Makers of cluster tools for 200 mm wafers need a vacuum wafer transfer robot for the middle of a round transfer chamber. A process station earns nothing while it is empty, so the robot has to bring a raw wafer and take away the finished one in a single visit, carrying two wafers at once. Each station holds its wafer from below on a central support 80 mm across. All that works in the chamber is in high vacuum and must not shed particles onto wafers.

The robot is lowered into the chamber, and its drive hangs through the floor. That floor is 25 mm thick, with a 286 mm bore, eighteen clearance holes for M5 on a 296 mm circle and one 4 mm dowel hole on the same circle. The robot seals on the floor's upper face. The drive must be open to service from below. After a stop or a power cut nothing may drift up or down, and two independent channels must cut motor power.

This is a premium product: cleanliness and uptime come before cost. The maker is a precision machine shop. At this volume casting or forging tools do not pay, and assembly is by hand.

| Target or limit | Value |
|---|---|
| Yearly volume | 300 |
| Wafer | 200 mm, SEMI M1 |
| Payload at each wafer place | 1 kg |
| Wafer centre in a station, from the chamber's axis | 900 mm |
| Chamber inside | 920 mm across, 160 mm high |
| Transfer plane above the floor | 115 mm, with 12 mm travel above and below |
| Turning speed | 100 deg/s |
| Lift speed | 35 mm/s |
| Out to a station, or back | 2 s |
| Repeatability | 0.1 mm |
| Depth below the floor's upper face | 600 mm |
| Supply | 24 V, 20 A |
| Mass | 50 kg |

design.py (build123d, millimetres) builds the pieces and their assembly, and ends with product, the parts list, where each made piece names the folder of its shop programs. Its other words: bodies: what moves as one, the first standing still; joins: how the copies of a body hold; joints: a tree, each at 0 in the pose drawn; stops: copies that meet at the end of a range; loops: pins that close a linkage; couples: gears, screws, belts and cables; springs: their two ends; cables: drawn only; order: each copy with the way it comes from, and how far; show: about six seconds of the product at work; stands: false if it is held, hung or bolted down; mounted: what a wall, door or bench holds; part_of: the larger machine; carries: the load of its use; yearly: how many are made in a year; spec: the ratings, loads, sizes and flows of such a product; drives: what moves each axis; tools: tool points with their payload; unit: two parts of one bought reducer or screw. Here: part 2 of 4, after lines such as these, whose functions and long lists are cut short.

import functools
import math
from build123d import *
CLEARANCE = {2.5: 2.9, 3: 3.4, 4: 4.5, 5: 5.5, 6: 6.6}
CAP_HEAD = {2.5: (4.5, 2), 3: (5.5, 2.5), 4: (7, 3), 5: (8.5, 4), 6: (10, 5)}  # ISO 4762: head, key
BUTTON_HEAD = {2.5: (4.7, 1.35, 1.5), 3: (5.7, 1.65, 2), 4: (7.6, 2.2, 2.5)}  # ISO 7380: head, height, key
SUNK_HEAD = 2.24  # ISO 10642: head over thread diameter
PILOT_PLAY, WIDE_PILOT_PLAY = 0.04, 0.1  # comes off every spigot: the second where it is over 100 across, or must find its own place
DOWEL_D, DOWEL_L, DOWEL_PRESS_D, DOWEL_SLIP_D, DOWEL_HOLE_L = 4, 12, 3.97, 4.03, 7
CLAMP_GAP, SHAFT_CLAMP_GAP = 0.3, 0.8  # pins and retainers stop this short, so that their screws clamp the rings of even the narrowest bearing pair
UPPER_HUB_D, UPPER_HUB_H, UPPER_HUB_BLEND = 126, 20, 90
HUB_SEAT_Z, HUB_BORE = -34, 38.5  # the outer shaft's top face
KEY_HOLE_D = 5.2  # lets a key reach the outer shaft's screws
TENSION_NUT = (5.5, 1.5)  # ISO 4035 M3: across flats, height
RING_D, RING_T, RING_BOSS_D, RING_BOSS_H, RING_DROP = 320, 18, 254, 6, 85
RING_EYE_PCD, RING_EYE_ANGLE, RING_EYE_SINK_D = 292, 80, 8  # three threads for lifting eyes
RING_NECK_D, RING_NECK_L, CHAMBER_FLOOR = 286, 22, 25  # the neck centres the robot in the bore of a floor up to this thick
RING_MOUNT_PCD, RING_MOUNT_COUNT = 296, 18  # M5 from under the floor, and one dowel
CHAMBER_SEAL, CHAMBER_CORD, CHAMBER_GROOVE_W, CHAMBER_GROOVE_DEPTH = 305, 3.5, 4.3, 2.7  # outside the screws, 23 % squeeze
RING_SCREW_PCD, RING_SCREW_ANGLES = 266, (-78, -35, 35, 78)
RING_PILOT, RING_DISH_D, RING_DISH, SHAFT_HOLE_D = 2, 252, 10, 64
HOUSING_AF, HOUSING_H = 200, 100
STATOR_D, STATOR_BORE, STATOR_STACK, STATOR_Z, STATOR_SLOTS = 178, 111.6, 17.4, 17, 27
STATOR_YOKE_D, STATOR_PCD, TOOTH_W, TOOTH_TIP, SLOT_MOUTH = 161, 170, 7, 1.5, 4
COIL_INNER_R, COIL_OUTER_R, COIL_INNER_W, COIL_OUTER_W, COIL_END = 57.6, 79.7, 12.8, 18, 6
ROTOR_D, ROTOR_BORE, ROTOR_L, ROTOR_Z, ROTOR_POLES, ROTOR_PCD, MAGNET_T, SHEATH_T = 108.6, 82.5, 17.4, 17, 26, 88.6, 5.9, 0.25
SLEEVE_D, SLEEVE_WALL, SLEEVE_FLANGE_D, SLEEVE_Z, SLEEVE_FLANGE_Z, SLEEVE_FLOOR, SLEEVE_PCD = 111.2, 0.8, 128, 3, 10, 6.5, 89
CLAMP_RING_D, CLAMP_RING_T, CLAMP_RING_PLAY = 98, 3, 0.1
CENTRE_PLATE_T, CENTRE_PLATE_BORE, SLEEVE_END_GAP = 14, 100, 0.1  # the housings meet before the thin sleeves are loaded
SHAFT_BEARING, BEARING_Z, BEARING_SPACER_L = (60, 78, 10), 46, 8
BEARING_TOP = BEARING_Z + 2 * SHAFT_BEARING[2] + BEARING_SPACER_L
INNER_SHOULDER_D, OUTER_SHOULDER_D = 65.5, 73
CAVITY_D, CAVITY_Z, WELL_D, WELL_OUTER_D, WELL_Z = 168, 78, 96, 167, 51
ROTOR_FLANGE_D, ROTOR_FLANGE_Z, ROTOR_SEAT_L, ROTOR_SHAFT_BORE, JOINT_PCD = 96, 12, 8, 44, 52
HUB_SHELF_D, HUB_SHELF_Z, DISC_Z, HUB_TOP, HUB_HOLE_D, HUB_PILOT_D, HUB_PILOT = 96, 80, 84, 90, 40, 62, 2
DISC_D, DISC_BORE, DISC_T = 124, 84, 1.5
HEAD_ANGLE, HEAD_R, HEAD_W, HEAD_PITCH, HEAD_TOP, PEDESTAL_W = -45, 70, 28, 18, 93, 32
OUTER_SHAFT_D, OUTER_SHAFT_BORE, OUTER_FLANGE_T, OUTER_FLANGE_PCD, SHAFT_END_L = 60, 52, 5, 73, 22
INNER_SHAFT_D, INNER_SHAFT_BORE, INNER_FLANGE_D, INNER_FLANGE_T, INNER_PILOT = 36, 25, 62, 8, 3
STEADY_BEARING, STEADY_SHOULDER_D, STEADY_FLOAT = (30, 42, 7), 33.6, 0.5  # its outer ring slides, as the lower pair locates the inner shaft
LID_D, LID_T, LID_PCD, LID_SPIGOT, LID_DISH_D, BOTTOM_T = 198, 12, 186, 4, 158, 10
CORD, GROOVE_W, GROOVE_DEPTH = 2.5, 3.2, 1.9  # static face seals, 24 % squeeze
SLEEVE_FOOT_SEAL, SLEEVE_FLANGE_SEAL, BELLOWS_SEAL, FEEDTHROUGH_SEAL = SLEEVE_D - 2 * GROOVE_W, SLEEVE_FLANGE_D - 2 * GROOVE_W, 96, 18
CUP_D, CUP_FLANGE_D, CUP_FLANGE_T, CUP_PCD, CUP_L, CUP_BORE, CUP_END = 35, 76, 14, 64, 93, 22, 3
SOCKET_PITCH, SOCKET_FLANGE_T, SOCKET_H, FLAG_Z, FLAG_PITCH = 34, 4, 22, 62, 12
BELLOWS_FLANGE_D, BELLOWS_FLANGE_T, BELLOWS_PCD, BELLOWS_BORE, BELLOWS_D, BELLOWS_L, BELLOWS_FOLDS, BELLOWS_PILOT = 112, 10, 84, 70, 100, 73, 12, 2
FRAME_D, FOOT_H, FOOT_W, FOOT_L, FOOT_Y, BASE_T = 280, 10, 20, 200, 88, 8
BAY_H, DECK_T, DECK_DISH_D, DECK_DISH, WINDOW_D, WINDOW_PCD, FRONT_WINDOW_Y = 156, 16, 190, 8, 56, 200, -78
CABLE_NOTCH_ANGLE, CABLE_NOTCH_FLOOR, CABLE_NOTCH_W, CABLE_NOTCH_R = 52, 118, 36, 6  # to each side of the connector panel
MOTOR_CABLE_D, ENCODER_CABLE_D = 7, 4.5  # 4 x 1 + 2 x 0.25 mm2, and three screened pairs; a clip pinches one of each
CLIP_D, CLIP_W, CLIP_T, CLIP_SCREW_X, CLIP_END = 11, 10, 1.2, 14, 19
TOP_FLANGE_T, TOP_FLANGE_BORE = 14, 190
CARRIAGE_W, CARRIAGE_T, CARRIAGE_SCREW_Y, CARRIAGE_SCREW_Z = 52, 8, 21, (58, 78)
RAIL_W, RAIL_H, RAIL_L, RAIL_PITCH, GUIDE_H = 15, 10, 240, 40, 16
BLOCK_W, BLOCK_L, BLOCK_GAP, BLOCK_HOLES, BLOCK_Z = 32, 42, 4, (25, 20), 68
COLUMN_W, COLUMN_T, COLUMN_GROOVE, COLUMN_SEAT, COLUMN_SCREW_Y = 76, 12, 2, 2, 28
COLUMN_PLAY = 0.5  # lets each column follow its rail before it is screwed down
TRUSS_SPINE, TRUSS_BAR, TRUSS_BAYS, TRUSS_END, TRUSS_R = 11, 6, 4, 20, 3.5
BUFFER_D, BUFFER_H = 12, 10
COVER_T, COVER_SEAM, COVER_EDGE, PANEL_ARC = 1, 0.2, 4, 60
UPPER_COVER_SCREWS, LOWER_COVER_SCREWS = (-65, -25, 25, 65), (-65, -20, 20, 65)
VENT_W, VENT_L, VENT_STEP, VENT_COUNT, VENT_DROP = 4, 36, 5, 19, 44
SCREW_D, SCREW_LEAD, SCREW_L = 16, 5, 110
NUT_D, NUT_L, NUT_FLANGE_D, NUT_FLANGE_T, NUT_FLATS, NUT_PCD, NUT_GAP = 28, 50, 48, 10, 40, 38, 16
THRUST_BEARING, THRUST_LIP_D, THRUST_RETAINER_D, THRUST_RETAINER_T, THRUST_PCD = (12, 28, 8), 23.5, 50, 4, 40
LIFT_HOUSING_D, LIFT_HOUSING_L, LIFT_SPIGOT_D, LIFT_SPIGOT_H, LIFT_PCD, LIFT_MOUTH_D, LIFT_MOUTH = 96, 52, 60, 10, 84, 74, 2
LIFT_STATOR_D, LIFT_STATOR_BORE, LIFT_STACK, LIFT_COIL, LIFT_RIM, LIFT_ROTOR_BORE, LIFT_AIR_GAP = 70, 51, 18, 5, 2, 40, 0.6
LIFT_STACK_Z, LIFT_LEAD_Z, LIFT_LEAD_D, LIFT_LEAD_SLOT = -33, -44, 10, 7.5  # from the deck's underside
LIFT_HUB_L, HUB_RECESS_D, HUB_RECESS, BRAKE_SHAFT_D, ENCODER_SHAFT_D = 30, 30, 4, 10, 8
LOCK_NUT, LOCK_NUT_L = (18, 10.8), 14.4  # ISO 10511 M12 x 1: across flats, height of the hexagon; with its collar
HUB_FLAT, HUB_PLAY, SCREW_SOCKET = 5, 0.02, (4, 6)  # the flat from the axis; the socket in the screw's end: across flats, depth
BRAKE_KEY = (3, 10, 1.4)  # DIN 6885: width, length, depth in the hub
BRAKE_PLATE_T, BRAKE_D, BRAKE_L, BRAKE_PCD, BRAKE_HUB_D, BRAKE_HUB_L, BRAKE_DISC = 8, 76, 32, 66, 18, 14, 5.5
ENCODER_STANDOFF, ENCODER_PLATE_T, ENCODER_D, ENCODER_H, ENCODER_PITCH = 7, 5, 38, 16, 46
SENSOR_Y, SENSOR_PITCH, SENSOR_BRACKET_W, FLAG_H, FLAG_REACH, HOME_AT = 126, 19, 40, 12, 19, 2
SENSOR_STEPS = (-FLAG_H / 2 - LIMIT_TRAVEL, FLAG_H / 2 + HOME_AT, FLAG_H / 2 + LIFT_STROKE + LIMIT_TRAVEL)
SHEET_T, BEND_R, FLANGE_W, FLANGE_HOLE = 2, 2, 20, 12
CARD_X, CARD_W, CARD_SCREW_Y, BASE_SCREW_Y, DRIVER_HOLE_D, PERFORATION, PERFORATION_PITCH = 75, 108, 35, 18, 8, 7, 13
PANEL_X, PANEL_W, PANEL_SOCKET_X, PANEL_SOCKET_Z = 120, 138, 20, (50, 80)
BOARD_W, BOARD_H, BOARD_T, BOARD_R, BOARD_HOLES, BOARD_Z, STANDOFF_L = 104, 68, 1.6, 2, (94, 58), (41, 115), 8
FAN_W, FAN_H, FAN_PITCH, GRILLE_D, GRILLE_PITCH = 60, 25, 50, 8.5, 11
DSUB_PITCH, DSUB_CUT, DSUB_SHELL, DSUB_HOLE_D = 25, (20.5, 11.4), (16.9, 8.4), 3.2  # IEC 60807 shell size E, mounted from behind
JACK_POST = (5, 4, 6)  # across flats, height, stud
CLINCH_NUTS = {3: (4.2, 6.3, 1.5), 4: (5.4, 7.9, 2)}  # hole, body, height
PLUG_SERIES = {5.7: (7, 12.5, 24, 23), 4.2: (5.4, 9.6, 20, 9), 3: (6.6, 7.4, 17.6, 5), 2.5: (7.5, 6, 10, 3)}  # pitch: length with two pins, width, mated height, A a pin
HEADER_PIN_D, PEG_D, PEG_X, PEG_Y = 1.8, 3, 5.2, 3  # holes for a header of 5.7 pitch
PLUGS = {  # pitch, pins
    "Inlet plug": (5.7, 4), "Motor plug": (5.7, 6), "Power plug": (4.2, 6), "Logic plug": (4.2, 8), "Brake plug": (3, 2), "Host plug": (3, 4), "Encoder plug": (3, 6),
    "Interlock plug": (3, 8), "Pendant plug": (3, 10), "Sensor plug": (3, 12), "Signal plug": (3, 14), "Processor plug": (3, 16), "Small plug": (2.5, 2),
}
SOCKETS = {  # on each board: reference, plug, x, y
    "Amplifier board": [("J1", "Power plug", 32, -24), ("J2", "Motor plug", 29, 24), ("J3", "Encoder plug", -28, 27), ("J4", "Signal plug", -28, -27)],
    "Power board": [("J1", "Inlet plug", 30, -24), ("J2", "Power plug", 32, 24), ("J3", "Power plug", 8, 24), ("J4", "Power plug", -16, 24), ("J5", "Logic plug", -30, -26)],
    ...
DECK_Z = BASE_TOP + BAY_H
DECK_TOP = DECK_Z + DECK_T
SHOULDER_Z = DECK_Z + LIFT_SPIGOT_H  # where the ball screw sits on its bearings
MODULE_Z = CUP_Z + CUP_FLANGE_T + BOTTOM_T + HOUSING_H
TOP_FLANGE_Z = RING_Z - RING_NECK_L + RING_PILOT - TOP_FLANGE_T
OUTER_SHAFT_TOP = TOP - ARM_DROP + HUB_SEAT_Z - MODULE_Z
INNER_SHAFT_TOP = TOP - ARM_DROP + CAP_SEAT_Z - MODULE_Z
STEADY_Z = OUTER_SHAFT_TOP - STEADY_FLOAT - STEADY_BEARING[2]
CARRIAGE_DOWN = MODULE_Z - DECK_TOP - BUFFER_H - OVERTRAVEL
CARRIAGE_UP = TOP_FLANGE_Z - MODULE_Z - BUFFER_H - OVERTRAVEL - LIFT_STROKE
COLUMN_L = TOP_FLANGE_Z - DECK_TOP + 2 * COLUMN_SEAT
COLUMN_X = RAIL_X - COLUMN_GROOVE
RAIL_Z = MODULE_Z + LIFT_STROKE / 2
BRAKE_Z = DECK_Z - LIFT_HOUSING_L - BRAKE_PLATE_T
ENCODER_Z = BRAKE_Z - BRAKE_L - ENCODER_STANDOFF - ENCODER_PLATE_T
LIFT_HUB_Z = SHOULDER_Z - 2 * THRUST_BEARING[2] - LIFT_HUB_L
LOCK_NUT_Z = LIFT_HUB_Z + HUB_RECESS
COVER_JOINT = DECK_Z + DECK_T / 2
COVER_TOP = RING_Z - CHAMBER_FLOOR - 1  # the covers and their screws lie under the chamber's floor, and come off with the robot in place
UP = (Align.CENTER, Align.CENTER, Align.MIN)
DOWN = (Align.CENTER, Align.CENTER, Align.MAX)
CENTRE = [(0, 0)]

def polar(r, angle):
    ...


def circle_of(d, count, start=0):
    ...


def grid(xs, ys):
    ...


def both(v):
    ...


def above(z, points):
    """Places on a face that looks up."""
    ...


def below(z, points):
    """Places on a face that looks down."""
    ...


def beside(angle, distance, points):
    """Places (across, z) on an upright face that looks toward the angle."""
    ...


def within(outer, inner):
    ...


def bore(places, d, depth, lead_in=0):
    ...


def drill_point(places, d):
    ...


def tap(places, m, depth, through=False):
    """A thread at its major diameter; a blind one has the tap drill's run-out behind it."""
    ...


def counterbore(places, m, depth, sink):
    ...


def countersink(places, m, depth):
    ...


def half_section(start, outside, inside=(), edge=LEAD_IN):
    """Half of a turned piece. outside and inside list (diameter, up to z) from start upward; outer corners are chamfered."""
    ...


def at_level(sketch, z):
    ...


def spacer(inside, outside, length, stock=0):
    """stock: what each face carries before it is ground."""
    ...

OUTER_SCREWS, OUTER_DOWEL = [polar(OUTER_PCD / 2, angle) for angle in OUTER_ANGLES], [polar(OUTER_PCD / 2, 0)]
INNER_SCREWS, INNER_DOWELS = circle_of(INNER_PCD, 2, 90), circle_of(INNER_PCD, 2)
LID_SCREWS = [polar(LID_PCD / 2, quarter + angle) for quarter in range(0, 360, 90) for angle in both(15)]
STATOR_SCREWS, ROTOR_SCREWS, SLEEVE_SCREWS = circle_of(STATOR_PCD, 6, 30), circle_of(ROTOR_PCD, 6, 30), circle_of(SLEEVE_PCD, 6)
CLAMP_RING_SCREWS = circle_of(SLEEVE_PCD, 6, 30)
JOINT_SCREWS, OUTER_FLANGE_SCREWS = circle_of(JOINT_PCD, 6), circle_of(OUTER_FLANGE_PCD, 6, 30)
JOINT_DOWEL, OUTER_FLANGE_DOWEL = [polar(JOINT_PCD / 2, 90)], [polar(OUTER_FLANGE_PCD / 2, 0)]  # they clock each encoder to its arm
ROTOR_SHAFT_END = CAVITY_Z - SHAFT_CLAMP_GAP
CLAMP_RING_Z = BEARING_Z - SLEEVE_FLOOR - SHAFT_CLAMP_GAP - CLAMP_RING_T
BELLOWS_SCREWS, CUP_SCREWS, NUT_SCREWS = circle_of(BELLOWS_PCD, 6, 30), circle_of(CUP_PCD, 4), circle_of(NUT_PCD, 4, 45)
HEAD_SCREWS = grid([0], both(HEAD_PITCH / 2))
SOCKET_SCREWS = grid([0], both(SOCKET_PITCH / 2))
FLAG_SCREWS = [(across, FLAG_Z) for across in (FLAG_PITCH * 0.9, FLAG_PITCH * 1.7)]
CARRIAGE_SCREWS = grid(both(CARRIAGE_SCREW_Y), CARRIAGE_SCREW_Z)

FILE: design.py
def make_isolation_sleeve():
    """The vacuum wall between rotor and stator; an O-ring is stretched on a step at each end."""
    outside = [(SLEEVE_FLANGE_SEAL, SLEEVE_Z + GROOVE_DEPTH), (SLEEVE_FLANGE_D - WIDE_PILOT_PLAY, SLEEVE_FLANGE_Z),
               (SLEEVE_D - WIDE_PILOT_PLAY, BEARING_Z - GROOVE_DEPTH), (SLEEVE_FOOT_SEAL, BEARING_Z)]
    inside = [(SLEEVE_D - 2 * SLEEVE_WALL, BEARING_Z - SLEEVE_FLOOR), (SHAFT_BEARING[1] + 2 * CLAMP_RING_PLAY, BEARING_Z)]
    with BuildPart() as sleeve:
        revolve(half_section(SLEEVE_Z + SLEEVE_END_GAP, outside, inside, edge=0.3), Axis.Z)
        counterbore(below(BEARING_Z - SLEEVE_FLOOR, SLEEVE_SCREWS), 3, SLEEVE_FLOOR, 3.2)
        bore(above(BEARING_Z, CLAMP_RING_SCREWS), CLEARANCE[3], SLEEVE_FLOOR)
    return sleeve.part


def make_bearing_clamp_ring():
    """Its nose reaches through the sleeve's floor and clamps the outer rings; its flange stands clear of that floor."""
    with BuildPart() as ring:
        revolve(half_section(CLAMP_RING_Z, [(CLAMP_RING_D, CLAMP_RING_Z + CLAMP_RING_T), (SHAFT_BEARING[1] - CLAMP_RING_PLAY, BEARING_Z)], [(OUTER_SHOULDER_D, BEARING_Z)], edge=0.3), Axis.Z)
        countersink(below(CLAMP_RING_Z, CLAMP_RING_SCREWS), 3, CLAMP_RING_T)
    return ring.part


def make_centre_plate():
    half = CENTRE_PLATE_T / 2
    with BuildPart() as plate:
        revolve(half_section(-half, [(STATOR_D - WIDE_PILOT_PLAY, half)], [(SLEEVE_FLANGE_D, -SLEEVE_Z), (CENTRE_PLATE_BORE, SLEEVE_Z), (SLEEVE_FLANGE_D, half)]), Axis.Z)
    return plate.part


def make_rotor_shaft():
    end = ROTOR_SHAFT_END
    outside = [(ROTOR_FLANGE_D, ROTOR_Z), (ROTOR_BORE - PILOT_PLAY, ROTOR_Z + ROTOR_SEAT_L), (INNER_SHOULDER_D, BEARING_Z), (SHAFT_BEARING[0], end)]
    with BuildPart() as shaft:
        revolve(half_section(ROTOR_FLANGE_Z, outside, [(ROTOR_SHAFT_BORE, end)]), Axis.Z)
        bore(below(ROTOR_FLANGE_Z, ROTOR_SCREWS), CLEARANCE[3], ROTOR_Z - ROTOR_FLANGE_Z)
        tap(below(ROTOR_FLANGE_Z, JOINT_SCREWS) + above(end, JOINT_SCREWS), 4, 9.5)
        bore(below(ROTOR_FLANGE_Z, JOINT_DOWEL) + above(end, JOINT_DOWEL), DOWEL_PRESS_D, DOWEL_HOLE_L)
    return shaft.part


def make_bearing_inner_spacer(stock=0):
    """Ground together with its outer spacer, as at the elbows."""
    return spacer(SHAFT_BEARING[0] + 0.1, INNER_SHOULDER_D, BEARING_SPACER_L, stock)


def make_bearing_outer_spacer(stock=0):
    return spacer(OUTER_SHOULDER_D, SHAFT_BEARING[1] - 0.1, BEARING_SPACER_L, stock)


def make_encoder_hub():
    """Clamps the bearings' inner rings and carries the disc; the upper one also takes the outer shaft."""
    floor = HUB_TOP - HUB_PILOT
    with BuildPart() as hub:
        revolve(half_section(BEARING_TOP, [(INNER_SHOULDER_D, HUB_SHELF_Z), (HUB_SHELF_D, DISC_Z), (DISC_BORE - 0.1, HUB_TOP)],
                             [(SHAFT_BEARING[0] + PILOT_PLAY, CAVITY_Z), (HUB_HOLE_D, floor), (HUB_PILOT_D, HUB_TOP)]), Axis.Z)
        counterbore(above(floor, JOINT_SCREWS), 4, floor - CAVITY_Z, 4.2)
        tap(above(HUB_TOP, OUTER_FLANGE_SCREWS), 4, HUB_TOP - HUB_SHELF_Z, through=True)
        bore(above(floor, JOINT_DOWEL), DOWEL_SLIP_D, floor - CAVITY_Z)
        bore(above(HUB_TOP, OUTER_FLANGE_DOWEL), DOWEL_PRESS_D, HUB_TOP - HUB_SHELF_Z)
    return hub.part


def make_outer_shaft():
    top, flange = OUTER_SHAFT_TOP, HUB_TOP + OUTER_FLANGE_T
    with BuildPart() as shaft:
        revolve(half_section(HUB_TOP - HUB_PILOT + CLAMP_GAP, [(HUB_PILOT_D - PILOT_PLAY, HUB_TOP), (DISC_BORE, flange), (OUTER_SHAFT_D - PILOT_PLAY, top)],
                             [(OUTER_SHAFT_BORE, top - SHAFT_END_L), (HUB_BORE, STEADY_Z - STEADY_FLOAT), (STEADY_BEARING[1], top)]), Axis.Z)
        bore(above(flange, OUTER_FLANGE_SCREWS), CLEARANCE[4], OUTER_FLANGE_T)
        bore(above(flange, OUTER_FLANGE_DOWEL), DOWEL_SLIP_D, OUTER_FLANGE_T)
        tap(above(top, OUTER_SCREWS), 4, 10)
        bore(above(top, OUTER_DOWEL), DOWEL_PRESS_D, DOWEL_HOLE_L)
    return shaft.part


def make_inner_shaft():
    top, foot, seat = INNER_SHAFT_TOP, -ROTOR_FLANGE_Z, STEADY_Z
    outside = [(ROTOR_SHAFT_BORE - PILOT_PLAY, foot), (INNER_FLANGE_D, foot + INNER_FLANGE_T), (INNER_SHAFT_D, seat - 3), (STEADY_SHOULDER_D, seat),
               (STEADY_BEARING[0], OUTER_SHAFT_TOP + 1), (STEADY_BEARING[0] - PILOT_PLAY, top)]
    with BuildPart() as shaft:
        revolve(half_section(foot - INNER_PILOT, outside, [(INNER_SHAFT_BORE, top - 2 * SHAFT_END_L), (KEY_HOLE_D, top)]), Axis.Z)
        drill_point(below(top - 2 * SHAFT_END_L, CENTRE), INNER_SHAFT_BORE)
        bore(below(foot, JOINT_SCREWS), CLEARANCE[4], INNER_FLANGE_T)
        bore(below(foot, JOINT_DOWEL), DOWEL_SLIP_D, INNER_FLANGE_T)
        tap(above(top, INNER_SCREWS), 4, 10)
        bore(above(top, INNER_DOWELS), DOWEL_PRESS_D, DOWEL_HOLE_L)
    return shaft.part


def make_steady_spacer():
    return spacer(STEADY_BEARING[0] + 0.1, STEADY_SHOULDER_D, STEADY_FLOAT - HUB_SEAT_Z - UPPER_HUB_H - CLAMP_GAP)


def make_module_lid():
    seat = LID_T - BELLOWS_PILOT
    with BuildPart() as lid:
        revolve(half_section(-LID_SPIGOT, [(CAVITY_D - WIDE_PILOT_PLAY, 0), (LID_D, LID_T)], [(LID_DISH_D, 2), (SHAFT_HOLE_D, seat), (BELLOWS_FLANGE_D + 0.1, LID_T)]), Axis.Z)
        counterbore(above(LID_T, LID_SCREWS), 5, LID_T, 5.2)
        counterbore(below(2, BELLOWS_SCREWS), 4, seat - 2, 4)
    return lid.part


def make_bottom_plate():
    with BuildPart() as plate:
        revolve(half_section(-LID_SPIGOT, [(CAVITY_D - WIDE_PILOT_PLAY, 0), (LID_D, BOTTOM_T)],
                             [(LID_DISH_D, -1), (CUP_D, BOTTOM_T - GROOVE_DEPTH), (CUP_D + 2 * GROOVE_W, BOTTOM_T)]), Axis.Z)
        counterbore(above(BOTTOM_T, LID_SCREWS), 5, BOTTOM_T, 3.2)
        tap(above(BOTTOM_T, CUP_SCREWS), 4, 7.4)
    return plate.part


def make_screw_cup():
    """Keeps the ball screw and its nut in air, inside the hollow lower shaft."""
    with BuildPart() as cup:
        revolve(half_section(0, [(CUP_FLANGE_D, CUP_FLANGE_T), (CUP_D - PILOT_PLAY, CUP_L)], [(NUT_D + PILOT_PLAY, NUT_L - NUT_FLANGE_T + 2), (CUP_BORE, CUP_L - CUP_END), (0, CUP_L)]), Axis.Z)
        counterbore(below(0, CUP_SCREWS), 4, CUP_FLANGE_T, 4.2)
        tap(below(0, NUT_SCREWS), 5, 9.4)
    return cup.part


# ================================================================ the frame
RING_SCREWS = [polar(RING_SCREW_PCD / 2, middle + angle) for middle in (0, 180) for angle in RING_SCREW_ANGLES]
RING_MOUNTS, RING_DOWEL = circle_of(RING_MOUNT_PCD, RING_MOUNT_COUNT, 180 / RING_MOUNT_COUNT), [polar(RING_MOUNT_PCD / 2, 0)]
COLUMN_SCREWS = grid(both(COLUMN_X + COLUMN_T / 2), (-COLUMN_SCREW_Y, 0, COLUMN_SCREW_Y))
BUFFERS = grid(both((HOUSING_AF + BUFFER_D) / 2), [0])
RAIL_SCREWS = [(k - 2.5) * RAIL_PITCH for k in range(6)]
BLOCK_SCREWS = grid(both(BLOCK_HOLES[0] / 2), both(BLOCK_HOLES[1] / 2))
LIFT_SCREWS, THRUST_SCREWS, BRAKE_SCREWS = circle_of(LIFT_PCD, 4, 45), circle_of(THRUST_PCD, 4), circle_of(BRAKE_PCD, 3, 90)
ENCODER_SCREWS = grid(both(ENCODER_PITCH / 2), [0])
CARD_ANGLES, PANEL_ANGLE = (0, 90, 180), -90
CARD_SCREWS, BASE_SCREWS = ([tuple(place.position)[:2] for angle, r in [*((a, CARD_X) for a in CARD_ANGLES), (PANEL_ANGLE, PANEL_X)]
                             for place in beside(angle, r - FLANGE_HOLE, grid(both(across), [0]))] for across in (CARD_SCREW_Y, BASE_SCREW_Y))
BRACKET_SCREWS = grid(both(FLANGE_HOLE), [SENSOR_Y + SHEET_T - FLANGE_HOLE])
WINDOWS = [*circle_of(WINDOW_PCD, 4, 45)[:2], (0, FRONT_WINDOW_Y)]
CLIPS = [beside(PANEL_ANGLE + side * CABLE_NOTCH_ANGLE, CABLE_NOTCH_FLOOR, [(-side * CLIP_SCREW_X / 2, DECK_T / 2)])[0] * Rot(0, 0, 90 * side) for side in (1, -1)]
FAN_SCREWS = grid(both(FAN_PITCH / 2), both(FAN_PITCH / 2))
FOOT_SCREWS = grid(both(FOOT_L * 0.4), [0])
UPPER_COVER_ANGLES, LOWER_COVER_ANGLES = (0, 180), (PANEL_ARC / 4, 180 - PANEL_ARC / 4)


def round_rim(middles, angles, z, radius=FRAME_D / 2):
    return [place for middle in middles for angle in angles for place in beside(middle + angle, radius, [(0, z)])]


def column_seats():
    with BuildSketch() as seats:
        with Locations(*grid(both(COLUMN_X - COLUMN_PLAY + COLUMN_T * 1.5), [0])):
            RectangleRounded(3 * COLUMN_T, COLUMN_W + 14, 6)
    return seats.sketch


def chamber_groove():
    return half_section(0, [(CHAMBER_SEAL + 2 * CHAMBER_GROOVE_W, CHAMBER_GROOVE_DEPTH)], [(CHAMBER_SEAL, CHAMBER_GROOVE_DEPTH)], edge=0)


def make_floor_ring():
    """The robot's mounting flange. It lies on the chamber's floor, centred by its neck and clocked by a dowel; screws and dowel stay in air, inside its O-ring."""
    seat, top, foot = RING_DISH + BELLOWS_PILOT, RING_T + RING_BOSS_H, RING_PILOT - RING_NECK_L
    eyes = above(RING_T, circle_of(RING_EYE_PCD, 3, RING_EYE_ANGLE))
    with BuildPart() as ring:
        revolve(half_section(-RING_NECK_L, [(RING_NECK_D - WIDE_PILOT_PLAY, 0), (RING_D, RING_T), (RING_BOSS_D, top)],
                             [(FRAME_D + 0.1, foot), (RING_DISH_D, RING_DISH), (BELLOWS_FLANGE_D + 0.1, seat), (SHAFT_HOLE_D, top)], edge=0.7), Axis.Z)
        revolve(chamber_groove(), Axis.Z, mode=Mode.SUBTRACT)
        tap(eyes, 6, 11)
        bore(eyes, 6, 11, lead_in=(RING_EYE_SINK_D - 6) / 2)
        tap(below(0, RING_MOUNTS), 5, 11)
        bore(below(0, RING_DOWEL), DOWEL_PRESS_D, DOWEL_HOLE_L)
        tap(below(foot, RING_SCREWS), 5, 13)
        counterbore(above(top, BELLOWS_SCREWS), 4, top - seat, 8)
    return ring.part


def make_top_flange():
    with BuildPart() as flange:
        revolve(half_section(0, [(FRAME_D, TOP_FLANGE_T)], [(TOP_FLANGE_BORE, TOP_FLANGE_T)]), Axis.Z)
        extrude(column_seats(), COLUMN_SEAT, mode=Mode.SUBTRACT)
        counterbore(above(TOP_FLANGE_T, COLUMN_SCREWS), 5, TOP_FLANGE_T, 5.5)
        counterbore(below(0, RING_SCREWS), 5, TOP_FLANGE_T, 5.5)
        tap(below(0, BUFFERS), 4, TOP_FLANGE_T, through=True)
        tap(round_rim(UPPER_COVER_ANGLES, UPPER_COVER_SCREWS, COVER_TOP - COVER_EDGE - TOP_FLANGE_Z), 3, 8)
    return flange.part


def make_deck():
    web = DECK_T - DECK_DISH
    with BuildPart() as deck:
        revolve(half_section(0, [(FRAME_D, DECK_T)], [(LIFT_SPIGOT_D, web), (DECK_DISH_D, DECK_T)]), Axis.Z)
        extrude(at_level(column_seats(), DECK_T), -COLUMN_SEAT, mode=Mode.SUBTRACT)
        bore(above(DECK_T, WINDOWS), WINDOW_D, DECK_T)  # for cooling air and the sensors' leads
        with BuildSketch():  # the module's cables are laid in from outside, with their plugs on
            with Locations(*(Rot(0, 0, PANEL_ANGLE + angle) * Pos(CABLE_NOTCH_FLOOR, 0) for angle in both(CABLE_NOTCH_ANGLE))):
                RectangleRounded(CABLE_NOTCH_W, CABLE_NOTCH_W, CABLE_NOTCH_R, align=(Align.MIN, Align.CENTER))
        extrude(amount=DECK_T, mode=Mode.SUBTRACT)
        tap(within(CLIPS, above(0, [(CLIP_SCREW_X, 0)])), 4, 9)
        counterbore(below(0, COLUMN_SCREWS), 5, DECK_T, 7.5)
        bore(above(web, LIFT_SCREWS), CLEARANCE[5], web)
        tap(below(0, CARD_SCREWS[:6]), 4, web, through=True)
        tap(below(0, CARD_SCREWS[6:]), 4, 9.5)
        tap(above(DECK_T, BUFFERS + BRACKET_SCREWS), 4, 9.5)
        tap(round_rim(UPPER_COVER_ANGLES, UPPER_COVER_SCREWS, DECK_T * 0.75) + round_rim(LOWER_COVER_ANGLES, LOWER_COVER_SCREWS, DECK_T * 0.25), 3, 8)
    return deck.part


def truss_windows():
    """Triangles between the column's spine and its two outer posts."""
    bay = (COLUMN_L - 2 * TRUSS_END + TRUSS_BAR) / TRUSS_BAYS
    near, far = TRUSS_SPINE, COLUMN_W / 2 - TRUSS_BAR + 1
    with BuildSketch() as windows:
        for k in range(TRUSS_BAYS):
            low, high = (TRUSS_END + k * bay, TRUSS_END + (k + 1) * bay - TRUSS_BAR)[::(-1) ** k]
            skew = math.copysign(TRUSS_BAR * 1.4, high - low)
            for corners in ([(low, near), (high - skew, near), (low, far - TRUSS_BAR / 2)], [(high, far), (low + skew, far), (high, near + TRUSS_BAR / 2)]):
                Polygon(*corners, align=None)
        fillet(windows.vertices(), TRUSS_R)
        mirror(about=Plane.XZ)
    return windows.sketch


def make_column():
    """Lies along x, with the rail's groove on top."""
    with BuildPart() as column:
        Box(COLUMN_L, COLUMN_W, COLUMN_T, align=(Align.MIN, Align.CENTER, Align.MAX))
        Box(COLUMN_L, RAIL_W + 0.1, COLUMN_GROOVE, align=(Align.MIN, Align.CENTER, Align.MAX), mode=Mode.SUBTRACT)
        extrude(truss_windows(), COLUMN_T, dir=(0, 0, -1), mode=Mode.SUBTRACT)
        bore(above(0, [(RAIL_Z + z - DECK_TOP + COLUMN_SEAT, 0) for z in RAIL_SCREWS]), CLEARANCE[4], COLUMN_T)
        ends = [(y, -COLUMN_T / 2) for y in (-COLUMN_SCREW_Y, 0, COLUMN_SCREW_Y)]
        tap(beside(180, 0, ends) + beside(0, COLUMN_L, ends), 5, 11)
    return column.part


def make_carriage_plate():
    """Ties both housings to two guide blocks; its ends meet the buffers. x runs down."""
    with BuildPart() as plate:
        with BuildSketch():
            with Locations((-CARRIAGE_UP, 0)):
                RectangleRounded(CARRIAGE_UP + CARRIAGE_DOWN, CARRIAGE_W, 8, align=(Align.MIN, Align.CENTER))
        extrude(amount=CARRIAGE_T)
        counterbore(below(0, [(z + along, across) for z in both(BLOCK_Z) for across, along in BLOCK_SCREWS]), 3, CARRIAGE_T, 3.3)
        bore(above(CARRIAGE_T, [(side * z, y) for y, z in CARRIAGE_SCREWS for side in (1, -1)]), CLEARANCE[4], CARRIAGE_T)
        with BuildSketch():
            RectangleRounded(2 * BLOCK_Z - BLOCK_L - 6, CARRIAGE_W - 22, 8)
        extrude(amount=CARRIAGE_T, mode=Mode.SUBTRACT)
    return plate.part


def make_base_plate():
    with BuildPart() as plate:
        Cylinder(FRAME_D / 2, BASE_T, align=UP)
        bore(above(BASE_T, CENTRE + circle_of(2 * GRILLE_PITCH, 6) + circle_of(4 * GRILLE_PITCH, 12)), GRILLE_D, BASE_T)
        counterbore(below(0, BASE_SCREWS), 4, BASE_T, 4.2)
        tap(above(BASE_T, FAN_SCREWS), 4, BASE_T, through=True)
        tap(above(BASE_T, [(x, y) for x, _ in FOOT_SCREWS for y in both(FOOT_Y)]), 5, BASE_T, through=True)
        tap(round_rim(LOWER_COVER_ANGLES, LOWER_COVER_SCREWS, BASE_T / 2), 3, 8)
    return plate.part


def make_foot():
    with BuildPart() as foot:
        Box(FOOT_L, FOOT_W, FOOT_H, align=UP)
        counterbore(below(0, FOOT_SCREWS), 5, FOOT_H, 5.5)
    return foot.part


# ================================================================ the lift drive
def make_lift_housing():
    stack_top = LIFT_STACK_Z + LIFT_STACK
    top = LIFT_SPIGOT_H - CLAMP_GAP
    rooms = [(LIFT_MOUTH_D, LIFT_MOUTH + 0.5 - LIFT_HOUSING_L), (LIFT_STATOR_D + 0.06, stack_top), (LIFT_STATOR_D - LIFT_RIM, stack_top + LIFT_COIL + 1.5),
             (THRUST_LIP_D, LIFT_SPIGOT_H - 2 * THRUST_BEARING[2]), (THRUST_BEARING[1], top)]
    with BuildPart() as housing:
        revolve(half_section(-LIFT_HOUSING_L, [(LIFT_HOUSING_D, 0), (LIFT_SPIGOT_D - WIDE_PILOT_PLAY, top)], rooms), Axis.Z)
        tap(above(0, LIFT_SCREWS), 5, 10)
        tap(below(-LIFT_HOUSING_L, LIFT_SCREWS), 4, 10)
        tap(above(top, THRUST_SCREWS), 3, 7.5)
        bore(beside(-90, LIFT_HOUSING_D / 2, [(0, LIFT_LEAD_Z)]), LIFT_LEAD_D, (LIFT_HOUSING_D - LIFT_STATOR_BORE) / 2)
        with Locations((0, 0, LIFT_LEAD_Z)):  # the stator's lead is laid in from the mouth, with its plug on
            Box(LIFT_LEAD_SLOT, LIFT_HOUSING_D, LIFT_HOUSING_L, align=(Align.CENTER, Align.MAX, Align.MAX), mode=Mode.SUBTRACT)
    return housing.part


def make_thrust_retainer():
    with BuildPart() as ring:
        revolve(half_section(0, [(THRUST_RETAINER_D, THRUST_RETAINER_T)], [(THRUST_LIP_D, THRUST_RETAINER_T)]), Axis.Z)
        countersink(above(THRUST_RETAINER_T, THRUST_SCREWS), 3, THRUST_RETAINER_T)
    return ring.part


def keyway(shaft_d, key, z, length):
    with Locations((0, 0, z)):
        Box(shaft_d / 2 + key[2], key[0], length, align=(Align.MIN, Align.CENTER, Align.MIN), mode=Mode.SUBTRACT)


def hub_bore():
    with BuildSketch() as section:
        Circle((THRUST_BEARING[0] + HUB_PLAY) / 2)
        with Locations((HUB_FLAT + HUB_PLAY / 2, 0)):
            Rectangle(THRUST_BEARING[0], THRUST_BEARING[0], align=(Align.MIN, Align.CENTER), mode=Mode.SUBTRACT)
    return section.sketch


def lift_hub_blank():
    shoulder = DECK_Z + LIFT_STACK_Z + LIFT_STACK + 2 - LIFT_HUB_Z
    with BuildPart() as hub:
        revolve(half_section(0, [(LIFT_ROTOR_BORE - PILOT_PLAY, shoulder), (LIFT_ROTOR_BORE + 5, shoulder + 2), (THRUST_BEARING[0] + 6, LIFT_HUB_L)],
                             [(HUB_RECESS_D, HUB_RECESS), (2 * HUB_FLAT, LIFT_HUB_L)]), Axis.Z)
    return hub.part


def make_lift_rotor_hub():
    """Slides up the flat on the ball screw; the lock nut under it clamps the thrust bearings."""
    blank = lift_hub_blank()
    with BuildPart() as hub:
        add(blank)
        extrude(hub_bore(), LIFT_HUB_L, mode=Mode.SUBTRACT)
    return hub.part


def make_brake_plate():
    """Closes the motor, and is the steel face that the brake's disc rubs on."""
    with BuildPart() as plate:
        revolve(half_section(0, [(LIFT_HOUSING_D, BRAKE_PLATE_T), (LIFT_MOUTH_D - PILOT_PLAY, BRAKE_PLATE_T + LIFT_MOUTH)], [(BRAKE_HUB_D + 2, BRAKE_PLATE_T + LIFT_MOUTH)]), Axis.Z)
        counterbore(below(0, LIFT_SCREWS), 4, BRAKE_PLATE_T, 4.2)
        tap(below(0, BRAKE_SCREWS), 4, BRAKE_PLATE_T + LIFT_MOUTH, through=True)
    return plate.part


def make_encoder_plate():
    with BuildPart() as plate:
        Cylinder(BRAKE_D / 2 + 2, ENCODER_PLATE_T, align=UP)
        bore(below(0, CENTRE), BRAKE_SHAFT_D + 2, ENCODER_PLATE_T)
        bore(below(0, BRAKE_SCREWS), CLEARANCE[4], ENCODER_PLATE_T)
        tap(below(0, ENCODER_SCREWS), 3, ENCODER_PLATE_T, through=True)
    return plate.part


# ================================================================ sheet metal
BOARD_SCREWS = grid(both(BOARD_HOLES[0] / 2), both(BOARD_HOLES[1] / 2))
PANEL_SOCKETS = grid(both(PANEL_SOCKET_X), PANEL_SOCKET_Z)
HEAD_HOLES, FOOT_HOLES = (grid([-FLANGE_HOLE], both(across)) for across in (CARD_SCREW_Y, BASE_SCREW_Y))
CLINCH_HOLE, STANDOFF_HOLE = CLINCH_NUTS[4][0], CLINCH_NUTS[3][0]
SENSOR_Z = [MODULE_Z - FLAG_Z - DECK_TOP + step for step in SENSOR_STEPS]
SENSOR_SCREWS = grid(both(SENSOR_PITCH / 2), SENSOR_Z)
SENSOR_BRACKET_H = SENSOR_Z[-1] + 8.5

PERFORATIONS = [(PERFORATION_PITCH * i, z + PERFORATION_PITCH * j) for z in BOARD_Z for i in range(-2, 3) for j in (-1.5, -0.5, 0.5, 1.5)]


def folded(points, width):
    """A strip of sheet bent along points (x, z) of its middle plane."""
    with BuildSketch(Plane.XZ) as section:
        with BuildLine():
            FilletPolyline(*points, radius=BEND_R + SHEET_T / 2)
        trace(line_width=SHEET_T)
    extrude(section.sketch, width / 2, both=True)


def channel(width):
    """Stands between base plate and deck, with its web's outer face on x = 0. A driver reaches the deck's screws through its foot."""
    half = SHEET_T / 2
    folded([(-FLANGE_W, half), (-half, half), (-half, BAY_H - half), (-FLANGE_W, BAY_H - half)], width)
    bore(above(BAY_H, HEAD_HOLES), CLEARANCE[4], SHEET_T)
    bore(below(0, HEAD_HOLES), DRIVER_HOLE_D, SHEET_T)
    bore(below(0, FOOT_HOLES), CLINCH_HOLE, SHEET_T)


def make_card_frame():
    with BuildPart() as frame:
        channel(CARD_W)
        bore(beside(0, 0, [(x, z + y) for z in BOARD_Z for x, y in BOARD_SCREWS]), STANDOFF_HOLE, SHEET_T)
        with Locations(*beside(0, 0, PERFORATIONS)):
            Box(PERFORATION, PERFORATION, SHEET_T, align=DOWN, mode=Mode.SUBTRACT)
    return frame.part


def make_connector_panel():
    with BuildPart() as panel:
        channel(PANEL_W)
        with BuildSketch(Plane.YZ):  # D-sub cut-outs, shell size E
            with Locations(*PANEL_SOCKETS):
                RectangleRounded(*DSUB_CUT, 2)
                SlotCenterToCenter(DSUB_PITCH, DSUB_HOLE_D)
        extrude(amount=-SHEET_T, mode=Mode.SUBTRACT)
    return panel.part


def make_sensor_bracket():
    half = SHEET_T / 2
    with BuildPart() as bracket:
        folded([(-FLANGE_W, half), (-half, half), (-half, SENSOR_BRACKET_H)], SENSOR_BRACKET_W)
        bore(below(0, grid([-FLANGE_HOLE], both(FLANGE_HOLE))), CLEARANCE[4], SHEET_T)
        bore(beside(0, 0, SENSOR_SCREWS), CLINCH_NUTS[3][0], SHEET_T)
    return bracket.part


def make_lift_flag():
    with BuildPart() as flag:
        folded([(FLAG_SCREWS[1][0] + 5, SHEET_T / 2), (0, SHEET_T / 2), (0, FLAG_REACH)], FLAG_H)
        bore(below(0, [(x, 0) for x, _ in FLAG_SCREWS]), CLEARANCE[3], SHEET_T)
    return flag.part


UPPER_COVER_H, LOWER_COVER_H = COVER_TOP - COVER_JOINT, COVER_JOINT - FOOT_H - 0.5
UPPER_COVER_ROWS, LOWER_COVER_ROWS = (DECK_T / 4, UPPER_COVER_H - COVER_EDGE), (BASE_T / 2, DECK_Z + DECK_T / 4 - FOOT_H)
LOWER_COVER_ARC = 180 - PANEL_ARC / 2
VENTS = [(k - VENT_COUNT // 2) * VENT_STEP for k in range(VENT_COUNT)]


def shell(arc, height, rows, screws):
    """A rolled cover. The fan's air leaves by the vents along its top: past the boards in the lower one, past the motors in the upper one."""
    with BuildPart() as cover:
        with BuildSketch(Plane.XZ.rotated((0, 0, COVER_SEAM - arc / 2))):
            with Locations((FRAME_D / 2, 0)):
                Rectangle(COVER_T, height, align=(Align.MIN, Align.MIN))
        revolve(axis=Axis.Z, revolution_arc=arc - 2 * COVER_SEAM)
        for z in rows:
            bore(round_rim([0], screws, z, FRAME_D / 2 + COVER_T), CLEARANCE[3], 2 * COVER_T)
        with BuildSketch(mode=Mode.PRIVATE) as vent:
            SlotOverall(VENT_L, VENT_W)
        extrude([place * vent.face() for place in round_rim([0], VENTS, height - VENT_DROP, FRAME_D / 2 + COVER_T)], -2 * COVER_T, mode=Mode.SUBTRACT)
    return cover.part


def make_upper_cover():
    return shell(180, UPPER_COVER_H, UPPER_COVER_ROWS, UPPER_COVER_SCREWS)


def make_lower_cover():
    return shell(LOWER_COVER_ARC, LOWER_COVER_H, LOWER_COVER_ROWS, LOWER_COVER_SCREWS)


def make_board(name):
    """Amplifier, power, processor and interface boards share one outline. Of the parts' holes, only those of the heaviest headers are drawn."""
    with BuildPart() as board:
        with BuildSketch():
            RectangleRounded(BOARD_W, BOARD_H, BOARD_R)
        extrude(amount=BOARD_T)
        bore(below(0, BOARD_SCREWS), 3.2, BOARD_T)
        for _, plug, x, y in SOCKETS[name]:
            pitch, pins = PLUGS[plug]
            if pitch == max(PLUG_SERIES):
                columns = [x + pitch * (k - (pins - 2) / 4) for k in range(pins // 2)]
                bore(below(0, grid(columns, [y - PEG_Y, y - PEG_Y + pitch])), HEADER_PIN_D, BOARD_T)
                bore(below(0, grid([columns[0] - PEG_X, columns[-1] + PEG_X], [y + PEG_Y])), PEG_D, BOARD_T)
    return board.part


# ================================================================ standard parts
def socket(z, key, depth):
    with BuildSketch(Plane.XY.offset(z)) as hexagon:
        RegularPolygon(key / 2, 6, major_radius=False)
    extrude(hexagon.sketch, -depth, mode=Mode.SUBTRACT)


@functools.cache
def make_screw(standard, m, length):
    with BuildPart() as screw:
        Cylinder(m / 2, length, align=DOWN)
        chamfer(screw.edges().sort_by(Axis.Z)[0], 0.1 * m)
        if standard == "ISO4762":
            head, key = CAP_HEAD[m]
            Cylinder(head / 2, m, align=UP)
            chamfer(screw.edges().sort_by(Axis.Z)[-1], 0.08 * m)
            socket(m, key, 0.55 * m)
        elif standard == "ISO7380":
            head, height, key = BUTTON_HEAD[m]
            with BuildSketch(Plane.XZ):
                with BuildLine():
                    Polyline((0.7 * key, height), (0, height), (0, 0), (head / 2, 0), (head / 2, 0.15 * height))
                    RadiusArc((0.7 * key, height), (head / 2, 0.15 * height), 0.6 * head)
                make_face()
            revolve(axis=Axis.Z)
            socket(height, key, 0.6 * height)
        elif standard == "ISO10642":
            Cone(m / 2, SUNK_HEAD * m / 2, (SUNK_HEAD - 1) * m / 2, align=DOWN)
            socket(0, BUTTON_HEAD[m][2], 0.4 * m)
        else:
            socket(0, m / 2, 0.4 * m)
    return screw.part


def make_dowel(d, length):
    with BuildPart() as pin:
        revolve(half_section(0, [(d, length)], edge=0.3), Axis.Z)
    return pin.part


def make_inner_ring(d, outside, width):
    with BuildPart() as ring:
        revolve(half_section(0, [(d + (outside - d) * 0.32, width)], [(d, width)], edge=0.3), Axis.Z)
    return ring.part


def make_outer_ring(d, outside, width):
    """With the balls and shields, which stand back from the faces."""
    shoulder, shield = outside - (outside - d) * 0.32, d + (outside - d) * 0.32 + 0.1
    with BuildPart() as ring:
        revolve(half_section(0, [(outside, width)], [(shoulder, 0.3), (shield, width - 0.3), (shoulder, width)], edge=0.3), Axis.Z)
    return ring.part


def make_o_ring(inside, cord):
    with BuildPart() as ring:
        Torus((inside + cord) / 2, cord / 2)
    return ring.part


def make_bush(inside, outside, length):
    with BuildPart() as bush:
        revolve(half_section(0, [(outside, length)], [(inside, length)], edge=0), Axis.Z)
    return bush.part


def make_clinch_nut(m):
    hole, body, height = CLINCH_NUTS[m]
    with BuildPart() as nut:
        revolve(half_section(-0.9, [(hole, 0), (body, height)], [(m, height)], edge=0), Axis.Z)
    return nut.part


def hexagon_bar(flats, height):
    with BuildSketch() as section:
        RegularPolygon(flats / 2, 6, major_radius=False)
    extrude(section.sketch, height)


def make_tension_nut():
    with BuildPart() as nut:
        hexagon_bar(*TENSION_NUT)
        bore(below(0, CENTRE), 3, TENSION_NUT[1])
    return nut.part


def make_lock_nut():
    with BuildPart() as nut:
        hexagon_bar(*LOCK_NUT)
        Cylinder(LOCK_NUT[0] * 0.47, LOCK_NUT_L, align=UP)  # the collar with its nylon insert
        bore(below(0, CENTRE), THRUST_BEARING[0], LOCK_NUT_L)
    return nut.part


def make_jack_post():
    """Holds a D-sub socket to the panel, and takes the locking screw of its plug."""
    flats, height, stud = JACK_POST
    with BuildPart() as post:
        hexagon_bar(flats, height)
        Cylinder(1.5, stud, align=DOWN)
        bore(above(height, CENTRE), 3, height - 1)
    return post.part


def make_cable_clip():
    """A P-clip, drawn shut: the cables run along y above x = 0."""
    outside = CLIP_D / 2 + CLIP_T
    with BuildPart() as clip:
        with BuildSketch(Plane.XZ):
            Rectangle(CLIP_END, 2 * CLIP_T, align=(Align.MIN, Align.MIN))
            with Locations((0, outside)):
                Circle(outside)
                Circle(CLIP_D / 2, mode=Mode.SUBTRACT)
        extrude(amount=CLIP_W / 2, both=True)
        fillet(clip.edges().filter_by(Axis.Z).group_by(Axis.X)[-1], 0.4 * CLIP_W)
        bore(below(0, [(CLIP_SCREW_X, 0)]), 4.4, 2 * CLIP_T)
    return clip.part


def make_grommet():
    wall = (LIFT_HOUSING_D - LIFT_STATOR_D) / 2
    with BuildPart() as sleeve:
        revolve(half_section(-wall - 2, [(LIFT_LEAD_D + 1.5, -wall - 0.5), (LIFT_LEAD_D + 0.4, 0), (LIFT_LEAD_D + 3, 2)], [(MOTOR_CABLE_D, 2)], edge=0), Axis.Z)
    return sleeve.part


def make_key(key):
    """A parallel key along z, with its top face on x = 0."""
    with BuildPart() as bar:
        with BuildSketch(Plane.YZ):
            SlotOverall(key[1], key[0], rotation=90)
        extrude(amount=-key[0])
    return bar.part


# ================================================================ bought units
def make_stator():
    with BuildPart() as stack:
        with BuildSketch():
            Circle(STATOR_BORE / 2 + TOOTH_TIP)
            with PolarLocations(STATOR_BORE / 2, STATOR_SLOTS, 180 / STATOR_SLOTS):
                Rectangle(6, SLOT_MOUTH, mode=Mode.SUBTRACT)
            with PolarLocations((STATOR_BORE + STATOR_YOKE_D) / 4 + 1, STATOR_SLOTS):
                Rectangle((STATOR_YOKE_D - STATOR_BORE) / 2, TOOTH_W)
            Circle(STATOR_BORE / 2, mode=Mode.SUBTRACT)
        extrude(amount=STATOR_STACK)
        revolve(half_section(0, [(STATOR_D - WIDE_PILOT_PLAY, STATOR_STACK)], [(STATOR_YOKE_D, STATOR_STACK)], edge=0), Axis.Z)
        bore(below(0, STATOR_SCREWS), CLEARANCE[3], STATOR_STACK)
    return stack.part


def make_stator_coils():
    """A coil on each tooth; it widens toward the yoke, as the slots do."""
    with BuildPart() as coil:
        with BuildSketch(Plane.XY.offset(-COIL_END)):
            Polygon((COIL_INNER_R, -COIL_INNER_W / 2), (COIL_OUTER_R, -COIL_OUTER_W / 2), (COIL_OUTER_R, COIL_OUTER_W / 2), (COIL_INNER_R, COIL_INNER_W / 2), align=None)
        extrude(amount=STATOR_STACK + 2 * COIL_END)
        fillet(coil.edges().group_by(Axis.X)[1], 5)
        Box(STATOR_D, TOOTH_W, STATOR_STACK, align=(Align.CENTER, Align.CENTER, Align.MIN), mode=Mode.SUBTRACT)
    with BuildPart() as coils:
        with PolarLocations(0, STATOR_SLOTS):
            add(coil.part)
    return coils.part


def make_magnet_rotor():
    with BuildPart() as rotor:
        revolve(half_section(0, [(ROTOR_D, ROTOR_L)], [(ROTOR_BORE, ROTOR_L)]), Axis.Z)
        with PolarLocations(ROTOR_D / 2 - SHEATH_T, ROTOR_POLES):  # between the magnets, inside their stainless sheath
            Box(MAGNET_T, 1.2, ROTOR_L, align=(Align.MAX, Align.CENTER, Align.MIN), mode=Mode.SUBTRACT)
        bore(below(0, ROTOR_SCREWS), 3, 8)
    return rotor.part


def make_encoder_head():
    """Its nose overhangs the disc's scale."""
    height, over = HEAD_TOP - CAVITY_Z, DISC_Z + DISC_T + 1 - CAVITY_Z
    with BuildPart() as head:
        Box(12, HEAD_W, height, align=UP)
        with Locations((0, 0, over)):
            Box(18, HEAD_W / 2, height - over, align=(Align.MAX, Align.CENTER, Align.MIN))
        counterbore(above(height, HEAD_SCREWS), 3, height, 5)
    return head.part


def make_socket(stem_d, stem_l, sealed):
    """A flanged socket with its keyed elbow plug, whose cable leaves along y."""
    with BuildPart() as body:
        with BuildSketch():
            RectangleRounded(28 if sealed else 18, SOCKET_PITCH + 9, 4)
        extrude(amount=SOCKET_FLANGE_T)
        Cylinder(stem_d / 2 - 0.1, stem_l, align=DOWN)
        Cylinder(8, SOCKET_H + 3, align=UP)
        with Locations((0, 0, SOCKET_H - 5)):
            Cylinder(5.5, 12, rotation=(-90, 0, 0), align=UP)
        bore(above(SOCKET_FLANGE_T, SOCKET_SCREWS), CLEARANCE[3], SOCKET_FLANGE_T)
        if sealed:
            revolve(half_section(0, [(FEEDTHROUGH_SEAL + 2 * GROOVE_W, GROOVE_DEPTH)], [(FEEDTHROUGH_SEAL, GROOVE_DEPTH)], edge=0), Axis.Z, mode=Mode.SUBTRACT)
    return body.part


def make_bellows():
    wall = 0.5
    step = (BELLOWS_L - wall) / BELLOWS_FOLDS / 2
    folds = [((BELLOWS_D if k % 2 else BELLOWS_BORE) / 2, k * step) for k in range(2 * BELLOWS_FOLDS + 1)]
    with BuildPart() as bellows:
        with BuildSketch(Plane.XZ):
            Polygon(*[(r + 1, z) for r, z in folds], (BELLOWS_BORE / 2 + 1, BELLOWS_L), *[(r - 1, z + wall * (k == 0)) for k, (r, z) in enumerate(folds[::-1])], align=None)
        revolve(axis=Axis.Z)
    return bellows.part


def make_bellows_flange():
    """Its sealing face lies on z = 0."""
    with BuildPart() as flange:
        revolve(half_section(0, [(BELLOWS_FLANGE_D, BELLOWS_FLANGE_T)], [(BELLOWS_BORE - 2, BELLOWS_FLANGE_T)]), Axis.Z)
        revolve(half_section(0, [(BELLOWS_SEAL + 2 * GROOVE_W, GROOVE_DEPTH)], [(BELLOWS_SEAL, GROOVE_DEPTH)], edge=0), Axis.Z, mode=Mode.SUBTRACT)
        bore(below(0, BELLOWS_SCREWS), 4, 8)
    return flange.part


def rail_section(play):
    half, waist = RAIL_W / 2 + play, RAIL_W / 2 - 1.2 + play
    with BuildSketch(Plane.YZ) as section:
        Polygon((0, -play), (half, -play), (half, RAIL_H * 0.45), (waist, RAIL_H * 0.58), (waist, RAIL_H * 0.68), (half, RAIL_H * 0.8), (half, RAIL_H + play), (0, RAIL_H + play), align=None)
        mirror(about=Plane.YZ)
    return section.sketch


def make_rail():
    with BuildPart() as rail:
        extrude(rail_section(0), RAIL_L / 2, both=True)
        bore(below(0, grid(RAIL_SCREWS, [0])), 4, 7.5)
    return rail.part


def make_guide_block():
    with BuildPart() as block:
        with Locations((0, 0, BLOCK_GAP)):
            Box(BLOCK_L - 14, BLOCK_W, GUIDE_H - BLOCK_GAP, align=UP)
            Box(BLOCK_L, BLOCK_W - 1, GUIDE_H - BLOCK_GAP - 0.6, align=UP)
        extrude(rail_section(0.05), BLOCK_L, both=True, mode=Mode.SUBTRACT)
        bore(above(GUIDE_H, [(along, across) for across, along in BLOCK_SCREWS]), 3, 4.5)
    return block.part


def make_buffer():
    with BuildPart() as buffer:
        revolve(half_section(-8, [(4, 0), (BUFFER_D, BUFFER_H)]), Axis.Z)
    return buffer.part


BRAKE_KEY_AT = Pos(BRAKE_SHAFT_D / 2 + BRAKE_KEY[2] - 0.2, 0, BRAKE_Z - BRAKE_HUB_L / 2)


def make_ball_screw():
    """Ordered with a long end that takes the bearings, motor, brake and encoder; a key in its socket holds it while the lock nut is tightened."""
    end, steps = ENCODER_Z - ENCODER_H + 3, [(ENCODER_SHAFT_D, ENCODER_Z + ENCODER_PLATE_T + 2), (BRAKE_SHAFT_D, LOCK_NUT_Z - LOCK_NUT_L - 2), (THRUST_BEARING[0], SHOULDER_Z), (SCREW_D, SHOULDER_Z + SCREW_L)]
    keyseat = BRAKE_KEY_AT * make_key(BRAKE_KEY)
    with BuildPart() as screw:
        revolve(half_section(end, steps, edge=0.3), Axis.Z)
        with Locations((HUB_FLAT, 0, LIFT_HUB_Z + LIFT_HUB_L + 1)):
            Box(SCREW_D, SCREW_D, SHOULDER_Z, align=(Align.MIN, Align.CENTER, Align.MAX), mode=Mode.SUBTRACT)
        add(keyseat, mode=Mode.SUBTRACT)
        socket(end + SCREW_SOCKET[1], *SCREW_SOCKET)
    return screw.part


def make_ball_nut():
    with BuildPart() as nut:
        revolve(half_section(-NUT_FLANGE_T, [(NUT_FLANGE_D, 0), (NUT_D, NUT_L - NUT_FLANGE_T)], [(SCREW_D, NUT_L - NUT_FLANGE_T)]), Axis.Z)
        Box(NUT_FLANGE_D, NUT_FLATS, 2 * NUT_L, mode=Mode.INTERSECT)
        bore(above(0, NUT_SCREWS), CLEARANCE[5], NUT_FLANGE_T)
    return nut.part


def make_lift_stator():
    coils = LIFT_STATOR_D - 2 * LIFT_RIM
    with BuildPart() as stator:
        revolve(half_section(-LIFT_COIL, [(coils, 0), (LIFT_STATOR_D, LIFT_STACK), (coils, LIFT_STACK + LIFT_COIL)],
                             [(LIFT_STATOR_BORE + 2.6, 0), (LIFT_STATOR_BORE, LIFT_STACK), (LIFT_STATOR_BORE + 2.6, LIFT_STACK + LIFT_COIL)], edge=0), Axis.Z)
        with Locations((0, 0, -LIFT_COIL), (0, 0, LIFT_STACK + LIFT_COIL)):
            with PolarLocations((coils + LIFT_STATOR_BORE) / 4, 18):
                Box(12, 1, 1.5 * LIFT_COIL, mode=Mode.SUBTRACT)  # between the coils
    return stator.part


def make_lift_rotor():
    outside = LIFT_STATOR_BORE - 2 * LIFT_AIR_GAP
    with BuildPart() as rotor:
        revolve(half_section(-2, [(outside, LIFT_STACK + 2)], [(LIFT_ROTOR_BORE, LIFT_STACK + 2)], edge=0), Axis.Z)
        with PolarLocations(outside / 2, 20):
            Box(5, 0.5, 4 * LIFT_STACK, mode=Mode.SUBTRACT)  # between the magnets
    return rotor.part


def make_brake():
    """Coil body and armature, hanging from z = 0 on three sleeves."""
    with BuildPart() as brake:
        revolve(half_section(-BRAKE_L, [(BRAKE_D, -BRAKE_DISC - 4.2), (BRAKE_D - 8, -BRAKE_DISC - 4), (BRAKE_D - 1, -BRAKE_DISC)], [(BRAKE_HUB_D + 1, -BRAKE_DISC)]), Axis.Z)
        with Locations(*BRAKE_SCREWS):
            Cylinder(3.5, BRAKE_L, align=DOWN)
        bore(above(0, BRAKE_SCREWS), 4.3, BRAKE_L)
    return brake.part
